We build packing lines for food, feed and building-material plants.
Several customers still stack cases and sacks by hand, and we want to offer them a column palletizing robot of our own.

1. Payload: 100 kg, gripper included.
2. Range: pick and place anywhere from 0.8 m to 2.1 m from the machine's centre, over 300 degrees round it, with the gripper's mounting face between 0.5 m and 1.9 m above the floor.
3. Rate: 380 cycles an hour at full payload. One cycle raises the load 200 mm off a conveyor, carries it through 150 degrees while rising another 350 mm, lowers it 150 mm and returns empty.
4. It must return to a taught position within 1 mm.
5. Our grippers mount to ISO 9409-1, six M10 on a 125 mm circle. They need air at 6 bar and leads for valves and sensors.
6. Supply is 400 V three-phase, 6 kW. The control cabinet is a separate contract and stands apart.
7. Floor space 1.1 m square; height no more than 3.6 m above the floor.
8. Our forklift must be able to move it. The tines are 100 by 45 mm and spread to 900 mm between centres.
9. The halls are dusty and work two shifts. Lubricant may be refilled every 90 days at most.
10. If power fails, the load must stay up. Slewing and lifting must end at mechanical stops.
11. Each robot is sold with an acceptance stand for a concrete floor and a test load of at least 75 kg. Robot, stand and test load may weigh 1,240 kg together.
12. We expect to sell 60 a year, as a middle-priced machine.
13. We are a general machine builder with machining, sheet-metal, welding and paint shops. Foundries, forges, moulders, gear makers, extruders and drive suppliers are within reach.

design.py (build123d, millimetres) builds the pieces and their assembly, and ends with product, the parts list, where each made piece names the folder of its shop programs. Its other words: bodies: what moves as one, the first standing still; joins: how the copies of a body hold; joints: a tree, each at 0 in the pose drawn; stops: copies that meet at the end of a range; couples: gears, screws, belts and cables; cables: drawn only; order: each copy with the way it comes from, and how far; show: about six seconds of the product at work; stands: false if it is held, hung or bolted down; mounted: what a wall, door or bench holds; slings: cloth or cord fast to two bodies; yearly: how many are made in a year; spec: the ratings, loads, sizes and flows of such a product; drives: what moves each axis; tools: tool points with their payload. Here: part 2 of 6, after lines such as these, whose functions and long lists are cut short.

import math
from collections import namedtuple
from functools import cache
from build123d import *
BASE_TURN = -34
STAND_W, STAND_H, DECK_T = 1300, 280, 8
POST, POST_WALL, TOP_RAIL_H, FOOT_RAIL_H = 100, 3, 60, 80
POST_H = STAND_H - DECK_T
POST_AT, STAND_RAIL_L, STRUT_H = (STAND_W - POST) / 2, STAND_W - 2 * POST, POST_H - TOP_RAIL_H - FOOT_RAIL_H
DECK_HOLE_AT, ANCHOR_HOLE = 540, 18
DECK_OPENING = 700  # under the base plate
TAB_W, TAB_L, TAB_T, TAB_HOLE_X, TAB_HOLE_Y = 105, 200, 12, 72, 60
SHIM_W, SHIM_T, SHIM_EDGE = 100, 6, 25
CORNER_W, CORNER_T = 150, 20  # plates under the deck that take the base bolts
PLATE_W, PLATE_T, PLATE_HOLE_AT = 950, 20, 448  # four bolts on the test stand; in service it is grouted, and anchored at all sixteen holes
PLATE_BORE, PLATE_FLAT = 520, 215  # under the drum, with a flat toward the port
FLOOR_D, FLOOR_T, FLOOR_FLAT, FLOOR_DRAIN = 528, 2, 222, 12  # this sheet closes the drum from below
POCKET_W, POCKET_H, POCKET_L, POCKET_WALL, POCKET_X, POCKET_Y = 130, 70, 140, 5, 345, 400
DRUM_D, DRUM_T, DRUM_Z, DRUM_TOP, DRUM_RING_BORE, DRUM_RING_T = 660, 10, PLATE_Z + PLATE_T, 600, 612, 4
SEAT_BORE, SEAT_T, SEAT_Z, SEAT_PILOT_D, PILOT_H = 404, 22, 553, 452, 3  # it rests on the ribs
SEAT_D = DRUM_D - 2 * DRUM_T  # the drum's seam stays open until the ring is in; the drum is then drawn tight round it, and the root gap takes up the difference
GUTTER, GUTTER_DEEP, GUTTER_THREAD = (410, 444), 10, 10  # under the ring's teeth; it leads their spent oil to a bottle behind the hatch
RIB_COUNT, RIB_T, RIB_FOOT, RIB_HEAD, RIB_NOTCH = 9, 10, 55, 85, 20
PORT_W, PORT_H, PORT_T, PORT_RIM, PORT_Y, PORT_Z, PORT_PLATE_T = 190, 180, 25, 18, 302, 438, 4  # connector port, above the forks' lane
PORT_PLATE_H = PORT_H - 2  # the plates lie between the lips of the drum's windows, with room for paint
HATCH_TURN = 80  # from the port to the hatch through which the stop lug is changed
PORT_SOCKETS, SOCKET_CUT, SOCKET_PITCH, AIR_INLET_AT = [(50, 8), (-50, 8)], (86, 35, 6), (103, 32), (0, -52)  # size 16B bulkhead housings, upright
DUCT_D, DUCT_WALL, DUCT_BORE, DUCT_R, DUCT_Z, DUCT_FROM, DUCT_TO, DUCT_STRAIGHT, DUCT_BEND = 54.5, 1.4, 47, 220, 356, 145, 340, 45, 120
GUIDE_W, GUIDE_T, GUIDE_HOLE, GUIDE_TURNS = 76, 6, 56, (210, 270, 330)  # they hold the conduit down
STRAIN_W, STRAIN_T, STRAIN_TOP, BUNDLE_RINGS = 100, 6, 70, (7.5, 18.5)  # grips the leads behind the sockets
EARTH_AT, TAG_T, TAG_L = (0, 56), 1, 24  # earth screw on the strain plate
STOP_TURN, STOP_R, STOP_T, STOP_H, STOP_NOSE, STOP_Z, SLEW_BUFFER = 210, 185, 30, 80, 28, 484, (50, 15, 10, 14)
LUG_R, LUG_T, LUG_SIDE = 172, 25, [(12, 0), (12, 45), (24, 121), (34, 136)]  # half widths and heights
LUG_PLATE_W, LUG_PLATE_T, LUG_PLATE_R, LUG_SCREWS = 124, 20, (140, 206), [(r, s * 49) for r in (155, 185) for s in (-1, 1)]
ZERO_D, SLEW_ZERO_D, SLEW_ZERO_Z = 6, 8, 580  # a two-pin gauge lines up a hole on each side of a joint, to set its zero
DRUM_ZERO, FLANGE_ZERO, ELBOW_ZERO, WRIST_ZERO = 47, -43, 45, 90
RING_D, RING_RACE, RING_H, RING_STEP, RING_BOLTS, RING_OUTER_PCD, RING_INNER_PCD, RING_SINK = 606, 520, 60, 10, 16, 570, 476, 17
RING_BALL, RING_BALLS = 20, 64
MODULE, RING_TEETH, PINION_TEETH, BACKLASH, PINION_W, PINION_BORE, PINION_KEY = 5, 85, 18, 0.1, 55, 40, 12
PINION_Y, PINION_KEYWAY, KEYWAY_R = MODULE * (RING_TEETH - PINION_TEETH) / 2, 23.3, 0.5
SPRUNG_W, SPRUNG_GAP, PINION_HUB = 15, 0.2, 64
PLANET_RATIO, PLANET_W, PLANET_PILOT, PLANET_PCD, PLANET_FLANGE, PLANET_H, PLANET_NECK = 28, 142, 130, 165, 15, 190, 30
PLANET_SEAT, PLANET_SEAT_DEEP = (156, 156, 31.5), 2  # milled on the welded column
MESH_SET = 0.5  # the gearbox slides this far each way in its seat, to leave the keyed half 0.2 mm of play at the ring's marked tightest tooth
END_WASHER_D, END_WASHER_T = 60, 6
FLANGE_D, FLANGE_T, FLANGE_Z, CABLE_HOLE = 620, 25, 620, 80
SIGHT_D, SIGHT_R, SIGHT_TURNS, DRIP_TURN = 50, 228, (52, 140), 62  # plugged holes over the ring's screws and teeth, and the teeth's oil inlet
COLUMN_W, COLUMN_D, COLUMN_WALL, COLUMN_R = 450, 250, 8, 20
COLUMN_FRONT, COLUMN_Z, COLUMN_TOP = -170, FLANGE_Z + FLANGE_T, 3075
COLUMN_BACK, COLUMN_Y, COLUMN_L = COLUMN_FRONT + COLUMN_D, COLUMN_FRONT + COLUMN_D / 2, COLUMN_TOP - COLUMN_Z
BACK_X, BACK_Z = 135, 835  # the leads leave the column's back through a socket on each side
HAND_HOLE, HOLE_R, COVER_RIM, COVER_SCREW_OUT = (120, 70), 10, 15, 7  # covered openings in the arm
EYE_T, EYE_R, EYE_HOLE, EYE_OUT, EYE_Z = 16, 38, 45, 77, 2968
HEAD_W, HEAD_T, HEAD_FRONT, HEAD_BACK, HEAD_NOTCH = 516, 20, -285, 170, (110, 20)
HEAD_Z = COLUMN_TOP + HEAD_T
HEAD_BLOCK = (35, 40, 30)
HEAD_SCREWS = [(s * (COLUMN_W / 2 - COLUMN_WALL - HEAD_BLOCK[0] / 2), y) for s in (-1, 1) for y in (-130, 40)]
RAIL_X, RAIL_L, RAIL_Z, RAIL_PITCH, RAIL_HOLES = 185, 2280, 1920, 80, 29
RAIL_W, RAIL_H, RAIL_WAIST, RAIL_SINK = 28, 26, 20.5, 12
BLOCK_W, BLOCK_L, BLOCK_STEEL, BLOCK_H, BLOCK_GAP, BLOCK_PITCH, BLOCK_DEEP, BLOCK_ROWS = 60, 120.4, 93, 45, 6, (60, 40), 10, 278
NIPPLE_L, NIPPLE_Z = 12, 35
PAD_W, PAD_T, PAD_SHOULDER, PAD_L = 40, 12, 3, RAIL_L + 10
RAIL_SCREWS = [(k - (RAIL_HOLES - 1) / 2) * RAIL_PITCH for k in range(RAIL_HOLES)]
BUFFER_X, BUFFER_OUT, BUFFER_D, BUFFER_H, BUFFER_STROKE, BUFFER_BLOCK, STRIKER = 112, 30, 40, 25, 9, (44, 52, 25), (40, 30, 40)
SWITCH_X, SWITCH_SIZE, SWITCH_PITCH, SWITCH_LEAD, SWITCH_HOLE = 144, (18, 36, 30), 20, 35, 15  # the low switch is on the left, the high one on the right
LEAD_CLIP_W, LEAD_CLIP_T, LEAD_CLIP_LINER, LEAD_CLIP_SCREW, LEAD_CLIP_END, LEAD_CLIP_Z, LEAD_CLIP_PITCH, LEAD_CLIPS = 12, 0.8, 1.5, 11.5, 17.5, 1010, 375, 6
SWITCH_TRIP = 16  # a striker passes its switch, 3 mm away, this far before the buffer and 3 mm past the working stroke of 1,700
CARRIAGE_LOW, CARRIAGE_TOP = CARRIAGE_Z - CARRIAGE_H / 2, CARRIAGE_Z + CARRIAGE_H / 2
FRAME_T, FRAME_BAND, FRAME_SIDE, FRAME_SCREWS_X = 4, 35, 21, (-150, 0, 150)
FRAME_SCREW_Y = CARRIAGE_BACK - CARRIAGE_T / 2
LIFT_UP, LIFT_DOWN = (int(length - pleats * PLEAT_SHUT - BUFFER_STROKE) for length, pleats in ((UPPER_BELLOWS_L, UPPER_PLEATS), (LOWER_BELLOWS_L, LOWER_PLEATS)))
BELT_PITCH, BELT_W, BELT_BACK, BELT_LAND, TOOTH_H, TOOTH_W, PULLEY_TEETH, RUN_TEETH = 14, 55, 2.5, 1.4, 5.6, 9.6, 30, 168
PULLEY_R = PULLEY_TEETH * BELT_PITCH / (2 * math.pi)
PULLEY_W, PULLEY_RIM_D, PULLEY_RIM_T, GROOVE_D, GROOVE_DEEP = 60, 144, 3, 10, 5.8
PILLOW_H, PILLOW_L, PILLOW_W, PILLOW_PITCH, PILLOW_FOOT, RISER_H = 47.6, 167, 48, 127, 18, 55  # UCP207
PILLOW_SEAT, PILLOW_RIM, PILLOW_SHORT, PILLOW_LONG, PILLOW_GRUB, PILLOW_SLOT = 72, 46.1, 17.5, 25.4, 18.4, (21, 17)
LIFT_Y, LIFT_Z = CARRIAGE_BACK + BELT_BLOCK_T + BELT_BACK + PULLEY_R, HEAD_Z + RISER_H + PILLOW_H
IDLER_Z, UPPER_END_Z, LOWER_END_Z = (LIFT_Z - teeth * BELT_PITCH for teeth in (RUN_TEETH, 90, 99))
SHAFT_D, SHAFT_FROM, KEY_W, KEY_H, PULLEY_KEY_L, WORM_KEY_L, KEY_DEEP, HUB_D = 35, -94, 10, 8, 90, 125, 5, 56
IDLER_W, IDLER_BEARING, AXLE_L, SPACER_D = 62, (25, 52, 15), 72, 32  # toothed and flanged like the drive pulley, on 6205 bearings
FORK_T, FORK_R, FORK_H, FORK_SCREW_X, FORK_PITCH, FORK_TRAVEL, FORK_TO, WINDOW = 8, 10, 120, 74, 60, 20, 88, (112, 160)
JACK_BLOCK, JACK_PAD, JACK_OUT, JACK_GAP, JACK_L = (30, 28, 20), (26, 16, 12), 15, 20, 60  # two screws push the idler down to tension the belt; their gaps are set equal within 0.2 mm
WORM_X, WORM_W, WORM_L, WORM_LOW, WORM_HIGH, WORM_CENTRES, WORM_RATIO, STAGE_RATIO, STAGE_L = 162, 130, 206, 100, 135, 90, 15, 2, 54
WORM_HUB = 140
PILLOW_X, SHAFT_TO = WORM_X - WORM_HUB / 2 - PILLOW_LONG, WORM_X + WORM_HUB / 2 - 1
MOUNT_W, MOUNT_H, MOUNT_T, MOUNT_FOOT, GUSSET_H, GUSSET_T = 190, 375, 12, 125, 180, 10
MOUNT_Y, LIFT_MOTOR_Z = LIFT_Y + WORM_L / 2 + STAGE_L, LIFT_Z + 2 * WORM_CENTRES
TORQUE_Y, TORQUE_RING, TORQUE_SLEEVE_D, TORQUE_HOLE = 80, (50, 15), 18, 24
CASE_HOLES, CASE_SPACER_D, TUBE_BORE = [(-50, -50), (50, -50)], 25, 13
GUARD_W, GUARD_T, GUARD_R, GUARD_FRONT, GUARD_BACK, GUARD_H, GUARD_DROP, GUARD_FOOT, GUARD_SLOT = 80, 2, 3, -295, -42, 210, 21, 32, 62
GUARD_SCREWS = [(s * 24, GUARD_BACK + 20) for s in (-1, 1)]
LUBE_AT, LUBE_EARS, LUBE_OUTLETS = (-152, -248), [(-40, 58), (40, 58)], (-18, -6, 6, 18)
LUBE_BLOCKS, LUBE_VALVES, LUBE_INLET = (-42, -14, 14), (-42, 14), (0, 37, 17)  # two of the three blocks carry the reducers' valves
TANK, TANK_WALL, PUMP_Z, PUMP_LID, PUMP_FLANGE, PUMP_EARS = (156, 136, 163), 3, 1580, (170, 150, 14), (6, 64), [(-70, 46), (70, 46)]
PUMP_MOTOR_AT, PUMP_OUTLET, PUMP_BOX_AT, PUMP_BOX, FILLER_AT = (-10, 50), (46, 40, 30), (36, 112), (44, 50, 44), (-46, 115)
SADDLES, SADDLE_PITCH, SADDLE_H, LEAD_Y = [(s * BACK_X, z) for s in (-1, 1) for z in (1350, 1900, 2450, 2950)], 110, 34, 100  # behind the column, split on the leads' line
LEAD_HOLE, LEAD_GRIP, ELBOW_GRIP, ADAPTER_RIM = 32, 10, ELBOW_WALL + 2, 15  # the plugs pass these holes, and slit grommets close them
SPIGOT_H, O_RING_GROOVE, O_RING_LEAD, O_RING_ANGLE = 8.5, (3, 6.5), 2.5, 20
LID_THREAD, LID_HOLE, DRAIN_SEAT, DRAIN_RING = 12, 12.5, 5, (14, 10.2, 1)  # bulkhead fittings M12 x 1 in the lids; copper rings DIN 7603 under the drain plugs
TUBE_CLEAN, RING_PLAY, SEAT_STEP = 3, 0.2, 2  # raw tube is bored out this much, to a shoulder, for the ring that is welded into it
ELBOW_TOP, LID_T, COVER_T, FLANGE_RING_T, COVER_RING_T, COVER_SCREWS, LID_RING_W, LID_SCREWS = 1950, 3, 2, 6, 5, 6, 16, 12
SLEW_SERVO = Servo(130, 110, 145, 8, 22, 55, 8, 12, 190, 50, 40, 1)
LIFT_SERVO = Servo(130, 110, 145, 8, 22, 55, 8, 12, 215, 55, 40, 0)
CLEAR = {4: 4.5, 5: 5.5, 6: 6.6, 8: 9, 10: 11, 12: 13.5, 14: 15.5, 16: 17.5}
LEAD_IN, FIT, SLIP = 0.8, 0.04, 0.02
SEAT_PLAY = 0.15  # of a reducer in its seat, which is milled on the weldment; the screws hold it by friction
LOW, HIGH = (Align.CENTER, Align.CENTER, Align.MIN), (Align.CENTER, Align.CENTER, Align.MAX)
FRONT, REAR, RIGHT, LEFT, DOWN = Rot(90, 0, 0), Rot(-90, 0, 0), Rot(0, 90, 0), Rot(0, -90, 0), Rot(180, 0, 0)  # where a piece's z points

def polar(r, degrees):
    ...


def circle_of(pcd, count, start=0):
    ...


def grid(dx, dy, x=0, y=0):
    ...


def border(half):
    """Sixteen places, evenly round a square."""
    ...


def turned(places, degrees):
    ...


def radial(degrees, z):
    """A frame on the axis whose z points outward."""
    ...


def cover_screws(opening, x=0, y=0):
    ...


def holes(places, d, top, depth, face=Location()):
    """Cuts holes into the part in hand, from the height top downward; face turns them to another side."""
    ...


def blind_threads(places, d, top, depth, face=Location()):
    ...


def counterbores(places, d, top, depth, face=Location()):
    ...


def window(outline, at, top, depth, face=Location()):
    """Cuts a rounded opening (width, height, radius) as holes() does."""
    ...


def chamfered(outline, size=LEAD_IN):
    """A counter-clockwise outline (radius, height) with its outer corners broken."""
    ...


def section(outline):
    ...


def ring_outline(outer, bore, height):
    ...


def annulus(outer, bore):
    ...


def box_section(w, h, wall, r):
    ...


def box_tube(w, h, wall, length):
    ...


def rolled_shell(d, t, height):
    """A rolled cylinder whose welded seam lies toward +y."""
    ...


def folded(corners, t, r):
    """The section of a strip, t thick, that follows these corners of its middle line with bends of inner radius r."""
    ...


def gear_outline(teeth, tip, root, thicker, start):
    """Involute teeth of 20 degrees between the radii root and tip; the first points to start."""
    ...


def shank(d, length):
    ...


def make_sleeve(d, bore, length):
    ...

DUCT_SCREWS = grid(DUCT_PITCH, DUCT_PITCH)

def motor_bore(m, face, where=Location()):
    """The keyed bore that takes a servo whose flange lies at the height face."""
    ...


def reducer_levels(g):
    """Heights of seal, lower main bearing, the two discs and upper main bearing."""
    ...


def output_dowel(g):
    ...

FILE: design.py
def make_reducer_output(g):
    _, low, first, _, high, _ = reducer_levels(g)
    r, hub, bore = g.output / 2, 0.45 * g.output, g.servo.shaft / 2 + 5.5
    with BuildPart() as carrier:
        revolve(section([(g.pilot / 2, 0), (r, 0), (r, low), (hub, low), (hub, first - 0.5), (bore, first - 0.5), (bore, low), (0, low), (0, DRAIN_SEAT), (g.pilot / 2, DRAIN_SEAT)]), Axis.Z)
        revolve(section([(bore, high + 0.5), (hub, high + 0.5), (hub, g.height), (bore, g.height)]), Axis.Z)
        with Locations(*[(x, y, first - 1) for x, y in circle_of(0.64 * g.output, 4, 45)]):
            Cylinder(0.08 * g.output, high - first + 2, align=LOW)
        holes(circle_of(g.out_pcd, g.out_screws), g.out_screw, 0, 2 * g.out_screw, DOWN)
        holes([output_dowel(g)], g.dowel, 1.4 * g.dowel + 1, 1.4 * g.dowel + 1)
        holes([(0, 0)], 10, low, low)  # oil drain
    return carrier.part


def make_reducer_discs(g):
    _, _, first, second, high, _ = reducer_levels(g)
    with BuildPart() as discs:
        for z, shift in ((first, 1), (second, -1)):  # half a turn apart on the eccentric shaft
            with BuildSketch(Plane.XY.offset(z + 0.2)):
                with Locations((shift, 0)):
                    Circle(g.output / 2 + 2.5)
                    Circle(g.servo.shaft / 2 + 6.5, mode=Mode.SUBTRACT)
                    with Locations(*circle_of(0.64 * g.output, 4, 45)):
                        Circle(0.08 * g.output + 1, mode=Mode.SUBTRACT)
            extrude(amount=second - first - 0.4)
    return discs.part


def make_reducer_bearings(g):
    _, low, first, _, high, top = reducer_levels(g)
    with BuildPart() as bearings:
        for z0, z1 in ((low + 0.5, first - 0.5), (high + 0.5, top)):
            extrude(Pos(0, 0, z0) * annulus(g.output + 8, 0.9 * g.output + 0.1), z1 - z0)
    return bearings.part


def make_reducer_seal(g):
    z, low = reducer_levels(g)[:2]
    r = g.output / 2
    with BuildPart() as seal:
        revolve(section([(r + 1, z), (r + 4, z), (r + 4, low), (r + 2.8, low), (r + 2.8, z + 1.5), (r + 1.8, z + 1.5), (r + 1, low - 2), (r, low - 2)]), Axis.Z)
    return seal.part


def make_reducer_input(g):
    low = reducer_levels(g)[1] + 1
    with BuildPart() as shaft:
        with Locations((0, 0, low)):
            Cylinder(g.servo.shaft / 2 + 5, g.motor - 6 - low, align=LOW)
        motor_bore(g.servo, g.motor)
    return shaft.part


def make_o_ring(g):
    with BuildPart() as ring:
        Torus(g.spigot / 2 - 0.75, 1.25)
    return ring.part


def adapter_outline(g):
    """Bell that carries the servo on the reducer's case; heights from its underside."""
    r, top, barrel = g.spigot / 2 + FIT / 2, g.motor - g.seat - g.flange, g.spigot / 2 - 1
    inside, rim, web = g.output / 2 + 7 + g.screw / 3, ADAPTER_RIM, top - 1.75 * g.servo.screw
    mouth, deep, pilot = r + O_RING_LEAD * math.tan(math.radians(O_RING_ANGLE)), SPIGOT_H + 0.5, g.servo.pilot / 2 + FIT / 2
    return chamfered([(mouth, 0), (g.rim / 2, 0), (g.rim / 2, rim), (barrel, rim), (barrel, top), (pilot, top), (pilot, web), (inside, web), (inside, deep), (r, deep), (r, O_RING_LEAD)], 0.5)


def adapter(g):
    top = g.motor - g.seat - g.flange
    with BuildPart() as bell:
        revolve(section(adapter_outline(g)), Axis.Z)
        holes(circle_of(g.pcd, g.screws, 15), CLEAR[g.screw], ADAPTER_RIM, ADAPTER_RIM)
        holes(circle_of(g.servo.pcd, 4, 45), g.servo.screw, top, 1.75 * g.servo.screw)
        holes([g.oil, g.vent], 8, top, 1.75 * g.servo.screw)  # oil inlet and breather
    return bell.part


def seat_outline(g, bore):
    """Fits a shell of this bore; its rim stops on the shell's shoulder, and its raised pad carries the reducer."""
    r, inner, pad, h = (bore + TUBE_CLEAN - RING_PLAY) / 2, (g.spigot + SEAT_PLAY) / 2, g.rim / 2 + 2, g.seat - g.low
    return chamfered([(inner, 0), (r, 0), (r, h - SEAT_STEP), (pad, h - SEAT_STEP), (pad, h), (inner, h)], 0.5)


def reducer_seat(g, bore):
    with BuildPart() as seat:
        revolve(section(seat_outline(g, bore)), Axis.Z)
        holes(circle_of(g.pcd, g.screws, 15), g.screw, g.seat - g.low, g.seat - g.low)
    return seat.part


# ======== Stand
def make_stand_post():
    return box_tube(POST, POST, POST_WALL, POST_H)


def make_stand_strut():
    return box_tube(POST, POST, POST_WALL, STRUT_H)


def make_stand_top_rail():
    return box_tube(POST, TOP_RAIL_H, POST_WALL, STAND_RAIL_L)


def make_stand_foot_rail():
    return box_tube(POST, FOOT_RAIL_H, POST_WALL, STAND_RAIL_L)


def make_stand_deck():
    with BuildPart() as deck:
        with BuildSketch():
            RectangleRounded(STAND_W, STAND_W, 2 * POST_WALL)
        extrude(amount=DECK_T)
        holes(border(DECK_HOLE_AT) + grid(2 * PLATE_HOLE_AT, 2 * PLATE_HOLE_AT), ANCHOR_HOLE, DECK_T, DECK_T)
        Hole(DECK_OPENING / 2)
    return deck.part


def make_stand_corner():
    with BuildPart() as plate:
        Box(CORNER_W, CORNER_W, CORNER_T, align=Align.MIN)
        chamfer(plate.edges().filter_by(Axis.Z).sort_by_distance((0, 0, 0))[0], 12)
        holes([(STAND_RAIL_L / 2 - PLATE_HOLE_AT,) * 2], ANCHOR_HOLE, CORNER_T, CORNER_T)
    return plate.part


def make_floor_tab():
    with BuildPart() as tab:
        Box(TAB_W, TAB_L, TAB_T, align=(Align.MIN, Align.CENTER, Align.MIN))
        fillet(tab.edges().filter_by(Axis.Z).group_by(Axis.X)[-1], 6)
        holes([(TAB_HOLE_X, -TAB_HOLE_Y), (TAB_HOLE_X, TAB_HOLE_Y)], CLEAR[12], TAB_T, TAB_T)
    return tab.part


def make_shim():
    with BuildPart() as shim:
        with BuildSketch():
            with Locations((SHIM_W / 2 - SHIM_EDGE,) * 2):
                RectangleRounded(SHIM_W, SHIM_W, 3)
        extrude(amount=SHIM_T)
        Hole(ANCHOR_HOLE / 2)
    return shim.part


# ======== Base
def flatted_disc(d, flat):
    with BuildSketch() as sketch:
        Circle(d / 2)
        split(bisect_by=Plane.XZ.offset(-flat))
    return sketch.sketch


def make_base_plate():
    with BuildPart() as plate:
        with BuildSketch():
            RectangleRounded(PLATE_W, PLATE_W, 10)
        extrude(amount=PLATE_T)
        holes(border(PLATE_HOLE_AT), ANCHOR_HOLE, PLATE_T, PLATE_T)
        extrude(flatted_disc(PLATE_BORE, PLATE_FLAT), PLATE_T, mode=Mode.SUBTRACT)
    return plate.part


def make_drum_floor():
    with BuildPart() as floor:
        extrude(flatted_disc(FLOOR_D, FLOOR_FLAT), FLOOR_T)
        Hole(FLOOR_DRAIN / 2)
    return floor.part


DUCT_H = DUCT_Z - DRUM_Z - FLOOR_T  # of the conduit's axis above the floor


def make_strain_plate():
    with BuildPart() as plate:
        with Locations((0, STRAIN_TOP)):
            Box(STRAIN_W, DUCT_H + STRAIN_TOP, STRAIN_T, align=(Align.CENTER, Align.MAX, Align.MIN))
        fillet(plate.edges().filter_by(Axis.Z).group_by(Axis.Y)[-1], 20)
        Hole(CABLE_HOLE / 2)
        holes([EARTH_AT], 6, STRAIN_T, STRAIN_T)
        holes(DUCT_SCREWS, 5, STRAIN_T, STRAIN_T)
    return plate.part


def make_duct_guide():
    with BuildPart() as guide:
        with BuildSketch():
            Rectangle(GUIDE_W, DUCT_H, align=(Align.CENTER, Align.MAX))
            Circle(GUIDE_W / 2)
            Circle(GUIDE_HOLE / 2, mode=Mode.SUBTRACT)
        extrude(amount=GUIDE_T)
    return guide.part


def make_fork_pocket():
    return box_tube(POCKET_W, POCKET_H, POCKET_WALL, POCKET_L)


PORT_ANGLE = math.degrees(math.asin(PORT_W / 2 / (DRUM_D / 2 - DRUM_T)))
DRUM_SEAM_TURN = 40  # the seam lies between two ribs, between port and hatch
DRUM_ZERO_AT = radial(DRUM_ZERO - DRUM_SEAM_TURN, SLEW_ZERO_Z - DRUM_Z)


def make_base_drum():
    with BuildPart() as drum:
        add(rolled_shell(DRUM_D, DRUM_T, DRUM_TOP - DRUM_RING_T - DRUM_Z))
        with BuildSketch(Plane.XY.offset(PORT_Z - PORT_H / 2 - DRUM_Z)):  # windows for the port and the hatch
            for turn in (0, HATCH_TURN):
                Polygon((0, 0), *[polar(DRUM_D, 90 + turn - DRUM_SEAM_TURN + s * PORT_ANGLE) for s in (-1, 1)], align=None)
        extrude(amount=PORT_H, mode=Mode.SUBTRACT)
        holes([(0, 0)], SLEW_ZERO_D, DRUM_D / 2, DRUM_T + 1, DRUM_ZERO_AT)
    return drum.part


def make_drum_ring():
    return make_sleeve(DRUM_D, DRUM_RING_BORE, DRUM_RING_T)


def make_base_rib():
    h = SEAT_Z - SEAT_T - DRUM_Z
    with BuildPart() as rib:
        with BuildSketch():
            Polygon((-RIB_FOOT, 0), (-RIB_NOTCH, 0), (0, RIB_NOTCH), (0, h), (-RIB_HEAD, h), align=None)
        extrude(amount=RIB_T)
    return rib.part


SEAT_GROOVE, SEAT_DRAINS = (SEAT_PILOT_D - 2 * FIT, RING_RACE + 6), circle_of(RING_D - 30, 6, 10)
GUTTER_DRAIN = polar(sum(GUTTER) / 4, 90 + HATCH_TURN)


def make_seat_ring():
    with BuildPart() as ring:
        extrude(annulus(SEAT_D, SEAT_BORE), SEAT_T + PILOT_H)
        extrude(Pos(0, 0, SEAT_T) * annulus(*SEAT_GROOVE[::-1]), PILOT_H, mode=Mode.SUBTRACT)
        extrude(Pos(0, 0, SEAT_T + PILOT_H) * annulus(*GUTTER[::-1]), -GUTTER_DEEP, mode=Mode.SUBTRACT)
        holes([GUTTER_DRAIN], GUTTER_THREAD, SEAT_T, SEAT_T)
        holes(SEAT_DRAINS, 8, SEAT_T + PILOT_H, SEAT_T + PILOT_H)
        holes(circle_of(RING_INNER_PCD, RING_BOLTS, 180 / RING_BOLTS), 16, SEAT_T, SEAT_T)
    return ring.part


PORT_SCREWS = grid(PORT_W - PORT_RIM, PORT_H - PORT_RIM)
SOCKET_SCREWS, UPRIGHT_SOCKET_CUT = [place for at in PORT_SOCKETS for place in grid(*SOCKET_PITCH[::-1], *at)], (*SOCKET_CUT[1::-1], SOCKET_CUT[2])


def make_port_frame():
    with BuildPart() as frame:
        with BuildSketch():
            Rectangle(PORT_W, PORT_H)
            RectangleRounded(PORT_W - 2 * PORT_RIM, PORT_H - 2 * PORT_RIM, 8, mode=Mode.SUBTRACT)
        extrude(amount=PORT_T)
        blind_threads(PORT_SCREWS, 5, PORT_T, 12)
    return frame.part


def make_port_plate():
    with BuildPart() as plate:
        with BuildSketch():
            RectangleRounded(PORT_W, PORT_PLATE_H, 4)
            with Locations(*PORT_SOCKETS):
                RectangleRounded(*UPRIGHT_SOCKET_CUT, mode=Mode.SUBTRACT)
        extrude(amount=PORT_PLATE_T)
        holes(PORT_SCREWS, CLEAR[5], PORT_PLATE_T, PORT_PLATE_T)
        holes(SOCKET_SCREWS, 4, PORT_PLATE_T, PORT_PLATE_T)
        holes([AIR_INLET_AT], 16.5, PORT_PLATE_T, PORT_PLATE_T)
    return plate.part


def make_hatch_plate():
    with BuildPart() as plate:
        with BuildSketch():
            RectangleRounded(PORT_W, PORT_PLATE_H, 4)
        extrude(amount=PORT_PLATE_T)
        holes(PORT_SCREWS, CLEAR[5], PORT_PLATE_T, PORT_PLATE_T)
    return plate.part


def make_slew_stop():  # welded under the seat ring and to the drum's wall
    wall = math.sqrt((DRUM_D / 2 - DRUM_T) ** 2 - STOP_T ** 2 / 4)
    with BuildPart() as bar:
        with Locations((-STOP_NOSE, SEAT_Z - SEAT_T - STOP_Z)):
            Box(round(wall - STOP_R + STOP_NOSE - 0.05, 1), STOP_H, STOP_T, align=(Align.MIN, Align.MAX, Align.MIN))
        holes([(0, 0)], SLEW_BUFFER[2], STOP_T, STOP_T)
    return bar.part


def make_stop_lug():
    with BuildPart() as lug:
        with BuildSketch():
            Polygon(*LUG_SIDE, *[(-x, y) for x, y in LUG_SIDE[::-1]], align=None)
        extrude(amount=LUG_T)
    return lug.part


def make_lug_plate():  # its origin lies on the slew's axis
    inner, outer = LUG_PLATE_R
    with BuildPart() as plate:
        with BuildSketch():
            with Locations((inner, 0)):
                Rectangle(outer, LUG_PLATE_W, align=(Align.MIN, Align.CENTER))
            Circle(outer, mode=Mode.INTERSECT)
        extrude(amount=LUG_PLATE_T)
        holes(LUG_SCREWS, CLEAR[12], LUG_PLATE_T, LUG_PLATE_T)
    return plate.part


# ======== Slew drive
def make_ring_inner():
    pitch = MODULE * RING_TEETH / 2
    places = circle_of(RING_INNER_PCD, RING_BOLTS, 180 / RING_BOLTS)
    with BuildPart() as ring:
        Cylinder(RING_RACE / 2 - 0.05, RING_H, align=LOW)
        extrude(gear_outline(RING_TEETH, pitch + 1.25 * MODULE, pitch - 0.85 * MODULE, BACKLASH, 90 - BASE_TURN), RING_H, dir=(0, 0, 1), mode=Mode.SUBTRACT)
        Cylinder(SEAT_PILOT_D / 2, PILOT_H + 1, align=LOW, mode=Mode.SUBTRACT)
        holes(places, CLEAR[16], RING_H, RING_H)
        holes(places, 26, RING_H, RING_SINK)
        with Locations((0, 0, (RING_H + RING_STEP) / 2)):
            Torus(RING_RACE / 2, RING_BALL / 2 + 0.02, mode=Mode.SUBTRACT)
    return ring.part


def make_ring_balls():
    with BuildPart() as balls:
        extrude(annulus(RING_RACE + 3, RING_RACE - 3), 3, both=True)  # cage
        with Locations(*[Pos(*place) * Rot(0, 0, 45) for place in circle_of(RING_RACE, RING_BALLS)]):
            Sphere(RING_BALL / 2)
    return balls.part


def make_ring_outer():
    with BuildPart() as ring:
        revolve(section(ring_outline(RING_D, RING_RACE, RING_H)), Axis.Z)
        holes(circle_of(RING_OUTER_PCD, RING_BOLTS), 16, RING_H, 36)
        with Locations((0, 0, (RING_H - RING_STEP) / 2)):
            Torus(RING_RACE / 2, RING_BALL / 2 + 0.02, mode=Mode.SUBTRACT)
        with Locations(Pos(*polar(RING_D / 2 - 1, 100), RING_H - 13) * Rot(0, 0, 100) * RIGHT):
            Cylinder(4, 11, align=LOW)  # grease nipple
    return ring.part


def pinion_teeth(side):
    """The springs inside turn the two halves against each other, until each lies on its own flank of the ring's teeth."""
    pitch = MODULE * PINION_TEETH / 2
    return gear_outline(PINION_TEETH, pitch + MODULE, pitch - 1.25 * MODULE, -BACKLASH, side * math.degrees(0.9 * BACKLASH / pitch))


def make_slew_pinion():  # the keyed half, whose hub carries the sprung one
    with BuildPart() as pinion:
        extrude(Pos(0, 0, SPRUNG_W) * pinion_teeth(-1), PINION_W - SPRUNG_W, dir=(0, 0, 1))
        Cylinder(PINION_HUB / 2, SPRUNG_W, align=LOW)
        Hole(PINION_BORE / 2)
        with BuildSketch():  # DIN 6885 keyway
            RectangleRounded(PINION_KEYWAY, PINION_KEY, KEYWAY_R, align=(Align.MIN, Align.CENTER))
        extrude(amount=PINION_W, mode=Mode.SUBTRACT)
    return pinion.part


def make_sprung_half():
    with BuildPart() as half:
        extrude(Pos(0, 0, SPRUNG_GAP) * pinion_teeth(1), SPRUNG_W - 2 * SPRUNG_GAP, dir=(0, 0, 1))
        Hole((PINION_HUB + FIT) / 2)
    return half.part


def make_end_washer():
    with BuildPart() as washer:
        extrude(annulus(END_WASHER_D, CLEAR[12]), END_WASHER_T)
    return washer.part


def make_planetary_case():
    m = SLEW_SERVO
    with BuildPart() as case:
        with BuildSketch():
            RectangleRounded(PLANET_W, PLANET_W, 10)
        extrude(amount=PLANET_FLANGE)
        Cylinder(PLANET_W / 2 - 3, PLANET_H - 30, align=LOW)
        Cylinder(PLANET_PILOT / 2, 12, align=HIGH)
        with BuildSketch(Plane.XY.offset(PLANET_H - 30)):
            Rectangle(m.frame, m.frame, rotation=45)
            Circle(m.pcd / 2 + 1.2 * m.screw, mode=Mode.INTERSECT)
        extrude(amount=30)
        revolve(section([(0, -12), (25.1, -12), (25.1, 30), (55, 30), (55, 125), (19, 125), (19, PLANET_H - 5), (m.pilot / 2, PLANET_H - 5), (m.pilot / 2, PLANET_H), (0, PLANET_H)]), Axis.Z, mode=Mode.SUBTRACT)
        holes(circle_of(PLANET_PCD, 4, 45), CLEAR[10], PLANET_FLANGE, PLANET_FLANGE)
        holes(circle_of(m.pcd, 4), m.screw, PLANET_H, 20)
    return case.part


def make_planetary_output():
    end = -PLANET_NECK - PINION_W + 1
    with BuildPart() as shaft:
        revolve(section([*shank(PINION_BORE, -end), (PINION_BORE / 2, -PLANET_NECK), (25, -PLANET_NECK), (25, 31), (54, 31), (54, 124), (11, 124), (11, 60), (0, 60)]), Axis.Z)
        with Locations((PINION_BORE / 2, 0, -PLANET_NECK - PINION_W / 2)):
            Box(6, PINION_KEY, PINION_W - 10)  # key
        holes([(0, 0)], 12, -end, 28, DOWN)
    return shaft.part


def make_planetary_input():
    with BuildPart() as shaft:
        revolve(section([(0, 61), (10.5, 61), (10.5, 125), (18, 125), (18, PLANET_H - 6), (0, PLANET_H - 6)]), Axis.Z)
        motor_bore(SLEW_SERVO, PLANET_H)
    return shaft.part


# ======== Column
PLANET_SCREWS = [(x, PINION_Y + y) for x, y in circle_of(PLANET_PCD, 4, 45)]
FLANGE_GROOVE = (RING_RACE - 10, RING_D + 2 * FIT)
LUG_TURN = STOP_TURN - 180
LUG_HOLES, SIGHTS, DRIP_AT = turned(LUG_SCREWS, LUG_TURN), [polar(SIGHT_R, turn) for turn in SIGHT_TURNS], polar(MODULE * RING_TEETH / 2, DRIP_TURN)
FLANGE_ZERO_AT = radial(FLANGE_ZERO, FLANGE_T / 2)


def make_foot_flange():
    with BuildPart() as flange:
        extrude(annulus(FLANGE_D, CABLE_HOLE), FLANGE_T)
        extrude(annulus(*FLANGE_GROOVE[::-1]), PILOT_H, mode=Mode.SUBTRACT)  # seat of the slewing ring
        holes(circle_of(RING_OUTER_PCD, RING_BOLTS), CLEAR[16], FLANGE_T, FLANGE_T)
        with BuildSketch():  # seat of the gearbox
            with Locations((0, PINION_Y)):
                SlotCenterToCenter(2 * MESH_SET, PLANET_PILOT + FIT, rotation=90)
        extrude(amount=FLANGE_T, mode=Mode.SUBTRACT)
        window(PLANET_SEAT, (0, PINION_Y), FLANGE_T, PLANET_SEAT_DEEP)
        holes(PLANET_SCREWS, 10, FLANGE_T, FLANGE_T)
        for places, d in ((LUG_HOLES, 12), (SIGHTS, SIGHT_D), ([DRIP_AT], 6)):
            holes(places, d, FLANGE_T, FLANGE_T)
        blind_threads(DUCT_SCREWS, 5, 0, 10, DOWN)
        holes([(0, 0)], SLEW_ZERO_D, FLANGE_D / 2, 10, FLANGE_ZERO_AT)
    return flange.part


FORK_SCREWS = grid(2 * FORK_SCREW_X, FORK_PITCH, 0, IDLER_Z)
SWITCHES = [(-SWITCH_X, CARRIAGE_LOW - LIFT_DOWN + SWITCH_TRIP), (SWITCH_X, CARRIAGE_TOP + LIFT_UP - SWITCH_TRIP)]
SWITCH_SCREWS = [(x, z + s * SWITCH_PITCH / 2) for x, z in SWITCHES for s in (-1, 1)]
SWITCH_HOLES = [(x, SWITCHES[0][1] + SWITCH_LEAD) for x, _ in SWITCHES]
LEAD_CLIP_SCREWS = [(SWITCH_X - LEAD_CLIP_SCREW, LEAD_CLIP_Z + k * LEAD_CLIP_PITCH) for k in range(LEAD_CLIPS)]
PUMP_SCREWS = [(x, PUMP_Z + z) for x, z in PUMP_EARS]
SADDLE_SCREWS = [(x + s * SADDLE_PITCH / 2, z) for x, z in SADDLES for s in (-1, 1)]
BACK_SOCKET_SCREWS = [place for s in (-1, 1) for place in grid(*SOCKET_PITCH[::-1], s * BACK_X, BACK_Z)]


def make_column_tube():
    def wall_holes(places, d, side):
        with Locations(*[Pos(x, side * (COLUMN_D - COLUMN_WALL) / 2, z - COLUMN_Z) * FRONT for x, z in places]):
            Cylinder(d / 2, COLUMN_WALL, mode=Mode.SUBTRACT)

    with BuildPart() as tube:
        extrude(box_section(COLUMN_W, COLUMN_D, COLUMN_WALL, COLUMN_R), COLUMN_L)
        window((*WINDOW, HOLE_R), (0, IDLER_Z - COLUMN_Z), COLUMN_D / 2, COLUMN_WALL, FRONT)  # for the idler
        for s in (-1, 1):
            window(UPRIGHT_SOCKET_CUT, (s * BACK_X, COLUMN_Z - BACK_Z), COLUMN_D / 2, COLUMN_WALL, REAR)
        wall_holes(FORK_SCREWS, 8, -1)
        wall_holes(SWITCH_SCREWS, 4, -1)
        wall_holes(SWITCH_HOLES, SWITCH_HOLE, -1)
        wall_holes(LEAD_CLIP_SCREWS, 5, -1)
        wall_holes(BACK_SOCKET_SCREWS, 4, 1)
        wall_holes(SADDLE_SCREWS + PUMP_SCREWS, 6, 1)
    return tube.part


def cover(opening):
    with BuildPart() as plate:
        with BuildSketch():
            RectangleRounded(*[size + 2 * COVER_RIM for size in opening], 8)
        extrude(amount=COVER_T)
        holes(cover_screws(opening), CLEAR[4], COVER_T, COVER_T)
    return plate.part


def make_hand_cover():
    return cover(HAND_HOLE)


def make_rail_pad():
    with BuildPart() as pad:
        Box(PAD_L, PAD_W, PAD_T + PAD_SHOULDER, align=LOW)
        with Locations((0, -RAIL_W / 2, PAD_T)):
            Box(PAD_L, PAD_W, PAD_SHOULDER, align=(Align.CENTER, Align.MIN, Align.MIN), mode=Mode.SUBTRACT)
        holes([(x, 0) for x in RAIL_SCREWS], 8, PAD_T, PAD_T)
    return pad.part

def make_lifting_eye():
    with BuildPart() as eye:
        with BuildSketch():
            Rectangle(EYE_OUT, 2 * EYE_R, align=(Align.MAX, Align.CENTER))
            Circle(EYE_R)
            Circle(EYE_HOLE / 2, mode=Mode.SUBTRACT)
        extrude(amount=EYE_T)
    return eye.part


def tapped_block(size, d, y=0):
    with BuildPart() as block:
        Box(*size, align=LOW)
        holes([(0, y)], d, size[2], size[2])
    return block.part


def make_head_block():
    return tapped_block(HEAD_BLOCK, 12)


def make_buffer_block():
    return tapped_block(BUFFER_BLOCK, 8, BUFFER_BLOCK[1] / 2 - BUFFER_OUT)


def make_jack_block():
    return tapped_block(JACK_BLOCK, 8, JACK_BLOCK[1] / 2 - JACK_OUT)


def make_jack_pad():
    with BuildPart() as pad:
        Box(*JACK_PAD, align=(Align.CENTER, Align.MAX, Align.MAX))
    return pad.part


PILLOW_SCREWS = grid(2 * PILLOW_X, PILLOW_PITCH, 0, LIFT_Y)
TORQUE_AT = (WORM_X, MOUNT_Y + MOUNT_T + TORQUE_Y)
LUBE_SCREWS = [(LUBE_AT[0] + x, LUBE_AT[1] + y) for x, y in LUBE_EARS]
FRAME_SCREWS = [(x, FRAME_SCREW_Y) for x in FRAME_SCREWS_X]


def make_head_plate():
    with BuildPart() as plate:
        with BuildSketch():
            with Locations((0, (HEAD_FRONT + HEAD_BACK) / 2)):
                RectangleRounded(HEAD_W, HEAD_BACK - HEAD_FRONT, 5)
            with Locations(*[(0, LIFT_Y + s * (PULLEY_R - 2)) for s in (-1, 1)]):
                RectangleRounded(BELT_W + 13, 26, 6, mode=Mode.SUBTRACT)  # belt slots
            with Locations((0, HEAD_FRONT)):
                RectangleRounded(HEAD_NOTCH[0], 2 * HEAD_NOTCH[1], 5, mode=Mode.SUBTRACT)  # notch under the guard
        extrude(amount=HEAD_T)
        counterbores(HEAD_SCREWS, 12, HEAD_T, HEAD_T)
        for places, d in ((PILLOW_SCREWS, 14), ([TORQUE_AT], 12), (LUBE_SCREWS + GUARD_SCREWS, 6)):
            holes(places, d, HEAD_T, HEAD_T)
        blind_threads([(x, -y) for x, y in FRAME_SCREWS], 4, 0, 10, DOWN)
    return plate.part


def rail_section(play):
    w, waist, h = RAIL_W / 2 + play, RAIL_WAIST / 2 + play, RAIL_H
    side = [(w, -play), (w, 0.45 * h), (waist, 0.58 * h), (waist, 0.68 * h), (w, 0.8 * h), (w, 0.95 * h + play), (w - 0.05 * h, h + play)]
    with BuildSketch(Plane.YZ) as sketch:
        Polygon(*side, *[(-y, z) for y, z in side[::-1]], align=None)
    return sketch.sketch


def make_rail():
    with BuildPart() as rail:
        extrude(rail_section(0), RAIL_L / 2, both=True)
        holes([(x, 0) for x in RAIL_SCREWS], CLEAR[8], RAIL_H, RAIL_H)
        holes([(x, 0) for x in RAIL_SCREWS], 14, RAIL_H, RAIL_SINK)
    return rail.part


def make_rail_block():
    with BuildPart() as block:
        with Locations((0, 0, BLOCK_GAP)):
            Box(BLOCK_STEEL, BLOCK_W, BLOCK_H - BLOCK_GAP, align=LOW)
            Box(BLOCK_L, BLOCK_W - 2, BLOCK_H - BLOCK_GAP - 2, align=LOW)  # end caps with wipers
        with Locations(Pos(BLOCK_L / 2, 0, NIPPLE_Z) * RIGHT):
            Cylinder(3.5, NIPPLE_L, align=LOW)  # push-in fitting for the oil tube
        extrude(rail_section(0.15), BLOCK_L / 2, both=True, mode=Mode.SUBTRACT)
        holes(grid(*BLOCK_PITCH), 8, BLOCK_H, BLOCK_DEEP)
    return block.part


# ======== Lift drive
def belt_point(s, h):
    """The point s along the loop and h outside its pitch line; x is up, the drive pulley at the origin."""
    run, wrap = RUN_TEETH * BELT_PITCH, math.pi * PULLEY_R
    half, s = divmod(s, run + wrap)
    x, y = (-s, PULLEY_R + h) if s < run else (-run - (PULLEY_R + h) * math.sin((s - run) / PULLEY_R), (PULLEY_R + h) * math.cos((s - run) / PULLEY_R))
    return (-run - x, -y) if half % 2 else (x, y)


def make_belt():
    run, edges = RUN_TEETH * BELT_PITCH, []
    for k in range(2 * RUN_TEETH + PULLEY_TEETH):
        s = (k + 0.5) * BELT_PITCH
        start, end, following = (belt_point(s + step, -BELT_LAND) for step in (-TOOTH_W / 2, TOOTH_W / 2, BELT_PITCH - TOOTH_W / 2))
        edges += [Edge.make_three_point_arc(start, belt_point(s, -BELT_LAND - TOOTH_H), end), Edge.make_line(end, following)]
    with BuildPart() as belt:
        with BuildSketch():
            with Locations((-run / 2, 0)):
                SlotCenterToCenter(run, 2 * (PULLEY_R + BELT_BACK))
            add(Face(Wire(edges)), mode=Mode.SUBTRACT)
        extrude(amount=BELT_W / 2, both=True)
    return belt.part


def keyed_bore(length, face=Location()):
    with Locations(face):
        Cylinder(SHAFT_D / 2, length, mode=Mode.SUBTRACT)
        Box(SHAFT_D / 2 + KEY_H - KEY_DEEP + 0.3, KEY_W, length, align=(Align.MIN, Align.CENTER, Align.CENTER), mode=Mode.SUBTRACT)


HUB_L = 2 * (PILLOW_X - PILLOW_SHORT)  # from one bearing's inner ring to the other's


def toothed_wheel():
    """Adds the teeth and both flanges of an HTD 14M pulley to the part in hand."""
    r = PULLEY_R - BELT_LAND - 0.05
    with BuildSketch() as teeth:
        Circle(r)
        with PolarLocations(r - GROOVE_DEEP + GROOVE_D / 2, PULLEY_TEETH):
            Circle(GROOVE_D / 2, mode=Mode.SUBTRACT)
    extrude(teeth.sketch, PULLEY_W / 2, both=True)
    with Locations(*[(0, 0, s * (PULLEY_W + PULLEY_RIM_T) / 2) for s in (-1, 1)]):
        Cylinder(PULLEY_RIM_D / 2, PULLEY_RIM_T)


def make_pulley():
    with BuildPart() as pulley:
        toothed_wheel()
        Cylinder(HUB_D / 2, HUB_L)
        keyed_bore(HUB_L)
    return pulley.part


SHAFT_OUTLINE = chamfered([(0, SHAFT_FROM), ((SHAFT_D - SLIP) / 2, SHAFT_FROM), ((SHAFT_D - SLIP) / 2, SHAFT_TO), (0, SHAFT_TO)], 1)
SHAFT_KEYS = [(0, PULLEY_KEY_L), (WORM_X, WORM_KEY_L)]


def make_lift_shaft():
    with BuildPart() as shaft:
        revolve(section(SHAFT_OUTLINE), Axis.Z)
        with BuildSketch(Plane.YZ.offset(SHAFT_D / 2)):  # DIN 6885 keyways
            for z, length in SHAFT_KEYS:
                with Locations((0, z)):
                    SlotOverall(length, KEY_W, rotation=90)
        extrude(amount=-KEY_DEEP, mode=Mode.SUBTRACT)
        blind_threads([(0, 0)], 12, SHAFT_TO, 27)
    return shaft.part


def make_riser():
    with BuildPart() as riser:
        Box(PILLOW_L, PILLOW_W, RISER_H, align=LOW)
        holes([(-PILLOW_PITCH / 2, 0), (PILLOW_PITCH / 2, 0)], CLEAR[14], RISER_H, RISER_H)
    return riser.part


def make_pillow_housing():
    hub = PILLOW_H - 2
    with BuildPart() as housing:
        with BuildSketch():
            RectangleRounded(PILLOW_L, PILLOW_W, 14)
        extrude(amount=PILLOW_FOOT)
        with BuildSketch(Plane.XZ):
            Polygon((-hub - 3, 1), (hub + 3, 1), (hub, PILLOW_H), (-hub, PILLOW_H), align=None)
            with Locations((0, PILLOW_H)):
                Circle(hub)
        extrude(amount=16.5, both=True)
        with Locations(Pos(0, 0, PILLOW_H) * Rot(0, 40, 0)):
            Cylinder(3, hub + 7, align=LOW)  # grease nipple
        with Locations(Pos(0, 0, PILLOW_H) * FRONT):
            Sphere(PILLOW_SEAT / 2 + 0.02, mode=Mode.SUBTRACT)  # the insert swivels in this seat
        with BuildSketch():
            with Locations((-PILLOW_PITCH / 2, 0), (PILLOW_PITCH / 2, 0)):
                SlotOverall(*PILLOW_SLOT)
        extrude(amount=PILLOW_FOOT, mode=Mode.SUBTRACT)
    return housing.part


def make_pillow_outer_ring():
    with BuildPart() as ring:
        Sphere(PILLOW_SEAT / 2)
        extrude(annulus(2 * PILLOW_SEAT, PILLOW_RIM + 0.1), 10, both=True, mode=Mode.INTERSECT)
    return ring.part


GRUBS = [Rot(0, 0, turn) * Pos(0, 0, PILLOW_GRUB) * RIGHT for turn in (-60, 60)]


def make_pillow_inner_ring():
    with BuildPart() as ring:
        extrude(Pos(0, 0, -PILLOW_SHORT) * annulus(PILLOW_RIM, SHAFT_D), PILLOW_SHORT + PILLOW_LONG)
        with Locations(*GRUBS):
            Cylinder(4, PILLOW_RIM, align=LOW, mode=Mode.SUBTRACT)
    return ring.part


# The helical-worm gearbox: output along x through the origin, worm above it along y, helical stage at the back
def make_worm_case():
    front = WORM_L / 2
    with BuildPart() as case:
        with Locations((0, 0, -WORM_LOW)):
            Box(WORM_W, WORM_L, WORM_LOW + WORM_HIGH, align=LOW)
        fillet(case.edges().filter_by(Axis.X), 10)
        with Locations((0, -front, -WORM_LOW)):
            Box(64, 20, WORM_LOW + 55, align=LOW, mode=Mode.SUBTRACT)
        with Locations(*[(9 * k, 6 - front, 10 - WORM_LOW) for k in range(-3, 4)]):
            Box(3, 8, 62, align=LOW)  # cooling ribs
        with Locations((0, 7 - front, 3)):
            Box(46, 6, 34)  # seat of the rating plate
        for s in (-1, 1):
            with BuildSketch(Plane.YZ.offset(s * WORM_W / 2)):
                with Locations((0, (WORM_HIGH - WORM_LOW) / 2)):
                    RectangleRounded(WORM_L - 30, WORM_LOW + WORM_HIGH - 30, 12)
            extrude(amount=14, both=True, mode=Mode.SUBTRACT)
        with Locations(RIGHT):
            Cylinder(55, WORM_HUB - 2)
            Cylinder(72, 30.2, mode=Mode.SUBTRACT)
            Cylinder(25.05, WORM_HUB, mode=Mode.SUBTRACT)
        with Locations(Pos(0, 10 - front, 35) * FRONT):
            Cylinder(8, 7, align=LOW)  # oil plug
        with Locations(Pos(0, 10 - front, WORM_CENTRES) * FRONT):
            Cylinder(35, 12, align=LOW)
        holes([(0, WORM_CENTRES)], 58, front + 2, 8, FRONT)
        holes([(0, WORM_CENTRES)], 38.1, front, WORM_L, FRONT)
        holes(grid(100, 150, 0, 25), 13, front, 15, FRONT)
        holes([(x, WORM_CENTRES + z) for x, z in circle_of(84, 4, 45)], 7, front, 10, FRONT)
        holes([(x, -z) for x, z in CASE_HOLES], 12, front, 15, REAR)
    return case.part


def make_worm_cap():
    with BuildPart() as cap:
        with Locations(Pos(0, 6 - WORM_L / 2, WORM_CENTRES) * FRONT):
            Cylinder(29, 7, align=LOW)
    return cap.part


def make_worm_dust_cap():
    with BuildPart() as cap:
        with Locations(Pos(WORM_HUB / 2 - 1, 0, 0) * RIGHT):
            Cylinder(48, 19, align=LOW)
            Cylinder(45, 16, align=LOW, mode=Mode.SUBTRACT)
        fillet(cap.edges().sort_by(Axis.X)[-1], 2.5)
    return cap.part


def make_worm_wheel():
    with BuildPart() as wheel:
        with Locations(RIGHT):
            Cylinder(25, WORM_HUB)
            Cylinder(WORM_CENTRES - 19.5, 30)
        keyed_bore(WORM_HUB, LEFT)
    return wheel.part


def make_worm_shaft():
    with BuildPart() as worm:
        with Locations(Pos(0, 6.1 - WORM_L / 2, WORM_CENTRES) * REAR):
            Cylinder(19, WORM_L + 20, align=LOW)
        with Locations(Pos(0, WORM_L / 2 + 12, WORM_CENTRES) * REAR):
            Cylinder(WORM_CENTRES * STAGE_RATIO / (STAGE_RATIO + 1) - 0.25, 24, align=LOW)  # helical wheel
    return worm.part


STAGE = Pos(0, WORM_L / 2, 2 * WORM_CENTRES) * REAR  # on the motor's axis, z toward the motor


def make_stage_case():
    m = LIFT_SERVO
    with BuildPart() as case:
        with BuildSketch(Plane(STAGE)):
            with Locations((0, 48)):
                RectangleRounded(138, 228, 10)
        extrude(amount=STAGE_L)
        with Locations(STAGE * Pos(0, 0, STAGE_L)):
            Cylinder(m.pilot / 2, 4, align=LOW)
        with Locations(*[STAGE * Pos(s * 57, -54, 0) for s in (-1, 1)]):
            Cylinder(6, 5, align=HIGH)  # screw heads
        holes([(0, WORM_CENTRES)], 124, 36.1, 24.2, STAGE)
        holes([(0, 0)], 64, 36.1, 24.2, STAGE)
        holes([(0, WORM_CENTRES)], 38.1, 12, 12, STAGE)
        holes([(0, 0)], 36.2, STAGE_L + 4, STAGE_L - 1, STAGE)
        holes(circle_of(m.pcd, 4, 45), m.screw, STAGE_L, 20, STAGE)
    return case.part


def make_stage_pinion():
    with BuildPart() as pinion:
        with Locations(STAGE * Pos(0, 0, 6)):
            Cylinder(18, STAGE_L - 4, align=LOW)
        with Locations(STAGE * Pos(0, 0, 12)):
            Cylinder(WORM_CENTRES / (STAGE_RATIO + 1) - 0.25, 24, align=LOW)
        motor_bore(LIFT_SERVO, STAGE_L + MOUNT_T, STAGE)
    return pinion.part


PLATE_CASE_HOLES = [(x, z + LIFT_Z - LIFT_MOTOR_Z) for x, z in CASE_HOLES]
TORQUE_SLEEVE_L = 2 * TORQUE_RING[1] + MOUNT_T


def make_motor_plate():
    """The origin lies on the motor's axis."""
    with BuildPart() as plate:
        with Locations((0, HEAD_Z + TORQUE_RING[1] - LIFT_MOTOR_Z)):
            Box(MOUNT_W, MOUNT_H, MOUNT_T, align=(Align.CENTER, Align.MIN, Align.MIN))
        fillet(plate.edges().filter_by(Axis.Z).group_by(Axis.Y)[-1], 8)
        Hole(LIFT_SERVO.pilot / 2 + FIT / 2)
        holes(circle_of(LIFT_SERVO.pcd, 4, 45), CLEAR[LIFT_SERVO.screw], MOUNT_T, MOUNT_T)
        holes(PLATE_CASE_HOLES, CLEAR[12], MOUNT_T, MOUNT_T)
    return plate.part


def make_motor_foot():
    with BuildPart() as foot:
        Box(MOUNT_W, MOUNT_FOOT, MOUNT_T, align=(Align.CENTER, Align.MIN, Align.MIN))
        holes([(0, TORQUE_Y)], TORQUE_HOLE, MOUNT_T, MOUNT_T)
    return foot.part


def make_motor_gusset():
    with BuildPart() as gusset:
        with BuildSketch():
            Polygon((15, 0), (MOUNT_FOOT - 10, 0), (MOUNT_FOOT - 10, 15), (15, GUSSET_H), (0, GUSSET_H), (0, 15), align=None)
        extrude(amount=GUSSET_T)
    return gusset.part


def make_case_spacer():  # leads the reaction from the worm's case straight into the bracket
    return make_sleeve(CASE_SPACER_D, TUBE_BORE, STAGE_L)


def make_torque_sleeve():  # sets the squeeze of the two rubber rings
    return make_sleeve(TORQUE_SLEEVE_D, TUBE_BORE, TORQUE_SLEEVE_L)


GUARD_LINE = [(GUARD_FRONT + GUARD_T / 2, -GUARD_DROP), (GUARD_FRONT + GUARD_T / 2, GUARD_H - GUARD_T / 2), (GUARD_BACK - GUARD_T / 2, GUARD_H - GUARD_T / 2),
              (GUARD_BACK - GUARD_T / 2, GUARD_T / 2), (GUARD_BACK + GUARD_FOOT, GUARD_T / 2)]


def make_guard_band():
    with BuildPart() as band:
        extrude(folded(GUARD_LINE, GUARD_T, GUARD_R), GUARD_W / 2, both=True)
        holes([(y, -x) for x, y in GUARD_SCREWS], CLEAR[6], GUARD_T, GUARD_T, REAR)
    return band.part


def make_guard_cheek():
    with BuildPart() as cheek:
        with BuildSketch() as sketch:
            with Locations((GUARD_FRONT + GUARD_T, 0)):
                Rectangle(GUARD_BACK - GUARD_FRONT - 2 * GUARD_T, GUARD_H - GUARD_T, align=(Align.MIN, Align.MIN))
            fillet(sketch.vertices().group_by(Axis.Y)[-1], GUARD_R)
            with Locations((LIFT_Y, 0)):
                SlotCenterToCenter(2 * (LIFT_Z - HEAD_Z), GUARD_SLOT, rotation=90, mode=Mode.SUBTRACT)
        extrude(amount=GUARD_T)
    return cheek.part


def make_distributor():
    with BuildPart() as block:
        Box(116, 50, 30, align=LOW)
        with Locations(*[(x, -2, 0) for x in LUBE_BLOCKS]):
            Box(24, 50, 30, align=LOW)
        with Locations((LUBE_BLOCKS[1], -2, 0)):
            Box(24, 50, 58, align=LOW)  # metering valves, under the pressure switch
        with Locations(*[Pos(x, -25, 20) * FRONT for x in (*LUBE_BLOCKS, 44)]):
            Cylinder(6, 8, align=LOW)
        with Locations(*[Pos(-58, y, 15) * LEFT for y in LUBE_OUTLETS]):
            Cylinder(5, 10, align=LOW)
        with Locations(Pos(*LUBE_INLET) * REAR):
            Cylinder(6, 12, align=HIGH)
        with Locations((0, 45, 0)):
            Box(104, 48, 5, align=LOW)
        holes(LUBE_EARS, CLEAR[6], 5, 5)
    return block.part


VALVE_PLUG = (0, 35, 44)


def make_oil_valve():
    """It stands on a block of the distributor, with the height of the distributor's origin."""
    with BuildPart() as valve:
        with Locations((0, -2, 30)):
            Box(24, 50, 28, align=LOW)
        with Locations(VALVE_PLUG):
            Box(16, 12, 16, align=(Align.CENTER, Align.MAX, Align.CENTER))
    return valve.part


def make_pressure_switch():
    with BuildPart() as switch:
        with Locations((-21, 3, 91)):
            Box(84, 60, 64, align=LOW)
        fillet(switch.edges(), 6)
        with Locations((-18, 0, 58)):
            Cylinder(26, 34, align=LOW)  # diaphragm housing
        with Locations((-36, 0, 155), (-10, 0, 155)):
            Cylinder(6, 22, align=LOW)  # setting screw and gland
    return switch.part


def make_pressure_switch_cap():
    with BuildPart() as cap:
        with Locations(Pos(21, 3, 122) * RIGHT):
            Cylinder(24, 30, align=LOW)
        chamfer(cap.edges().sort_by(Axis.X)[-1], 3)
    return cap.part


# The lubricator: its origin lies on the column's back, level with the tank's rim
def make_oil_tank():
    w, d, h = TANK
    with BuildPart() as tank:
        for inset, mode in ((0, Mode.ADD), (TANK_WALL, Mode.SUBTRACT)):
            with BuildSketch():
                with Locations((0, PUMP_LID[1] - d / 2 - 4)):
                    RectangleRounded(w - 2 * inset, d - 2 * inset, 12 - inset)
            extrude(amount=inset - h, mode=mode)
    return tank.part


def make_oil_pump():  # the tank's lid, with the gear pump under it
    (w, _, t), (flange_t, flange_h) = PUMP_LID, PUMP_FLANGE
    with BuildPart() as pump:
        Box(*PUMP_LID, align=(Align.CENTER, Align.MIN, Align.MIN))
        fillet(pump.edges().filter_by(Axis.Z).group_by(Axis.Y)[-1], 14)
        Box(w, flange_t, flange_h, align=(Align.CENTER, Align.MIN, Align.MIN))
        with Locations(PUMP_MOTOR_AT):
            Cylinder(9, TANK[2] - 35, align=HIGH)
        with Locations((*PUMP_MOTOR_AT, 35 - TANK[2])):
            Cylinder(24, 25, align=HIGH)  # pump and strainer
        with Locations((*FILLER_AT, t)):
            Cylinder(25, 18, align=LOW)  # vented filler cap
        with Locations((*PUMP_BOX_AT, t)):
            Box(*PUMP_BOX, align=LOW)  # terminal box
        with Locations(PUMP_OUTLET):
            Cylinder(6, PUMP_OUTLET[2] - t, align=HIGH)
        holes([(x, -z) for x, z in PUMP_EARS], CLEAR[6], flange_t, flange_t, REAR)
    return pump.part


def make_oil_pump_motor():
    with BuildPart() as motor:
        with Locations((*PUMP_MOTOR_AT, PUMP_LID[2])):
            Cylinder(30, 80, align=LOW)
        chamfer(motor.edges().sort_by(Axis.Z)[-1], 3)
    return motor.part


def make_float_switch():  # it opens when 0.6 l are left
    with BuildPart() as switch:
        with Locations(PUMP_BOX_AT):
            Cylinder(4, TANK[2] - 15, align=HIGH)
        with Locations((*PUMP_BOX_AT, 35 - TANK[2])):
            Cylinder(13, 24)  # float
    return switch.part


IDLER_LAND = IDLER_W - IDLER_BEARING[2]
AXLE_OUTLINE = chamfered([(0, 0), ((IDLER_BEARING[0] - SLIP) / 2, 0), ((IDLER_BEARING[0] - SLIP) / 2, AXLE_L), (0, AXLE_L)])
SPACER_L = (AXLE_L - IDLER_W) / 2 - 0.1  # the brackets clamp the axle, not the bearings
SPACER_OUTLINE = chamfered([(IDLER_BEARING[0] / 2 + 0.1, 0), (SPACER_D / 2, 0), (SPACER_D / 2, SPACER_L), (IDLER_BEARING[0] / 2 + 0.1, SPACER_L)], 0.4)


def make_idler():
    _, seat, deep = IDLER_BEARING
    with BuildPart() as idler:
        toothed_wheel()
        Hole(seat / 2 - 3)
        for face in (Location(), DOWN):
            holes([(0, 0)], 2 * seat, PULLEY_W, PULLEY_W - IDLER_W / 2, face)  # the flanges are rings
            holes([(0, 0)], seat - 0.02, IDLER_W / 2, deep, face)
    return idler.part


def make_idler_axle():
    with BuildPart() as axle:
        revolve(section(AXLE_OUTLINE), Axis.Z)
        blind_threads([(0, 0)], 10, AXLE_L, 20)
        blind_threads([(0, 0)], 10, 0, 20, DOWN)
    return axle.part


def make_idler_spacer():
    with BuildPart() as spacer:
        revolve(section(SPACER_OUTLINE), Axis.Z)
    return spacer.part


FORK_AXLE_Y = LIFT_Y - COLUMN_FRONT
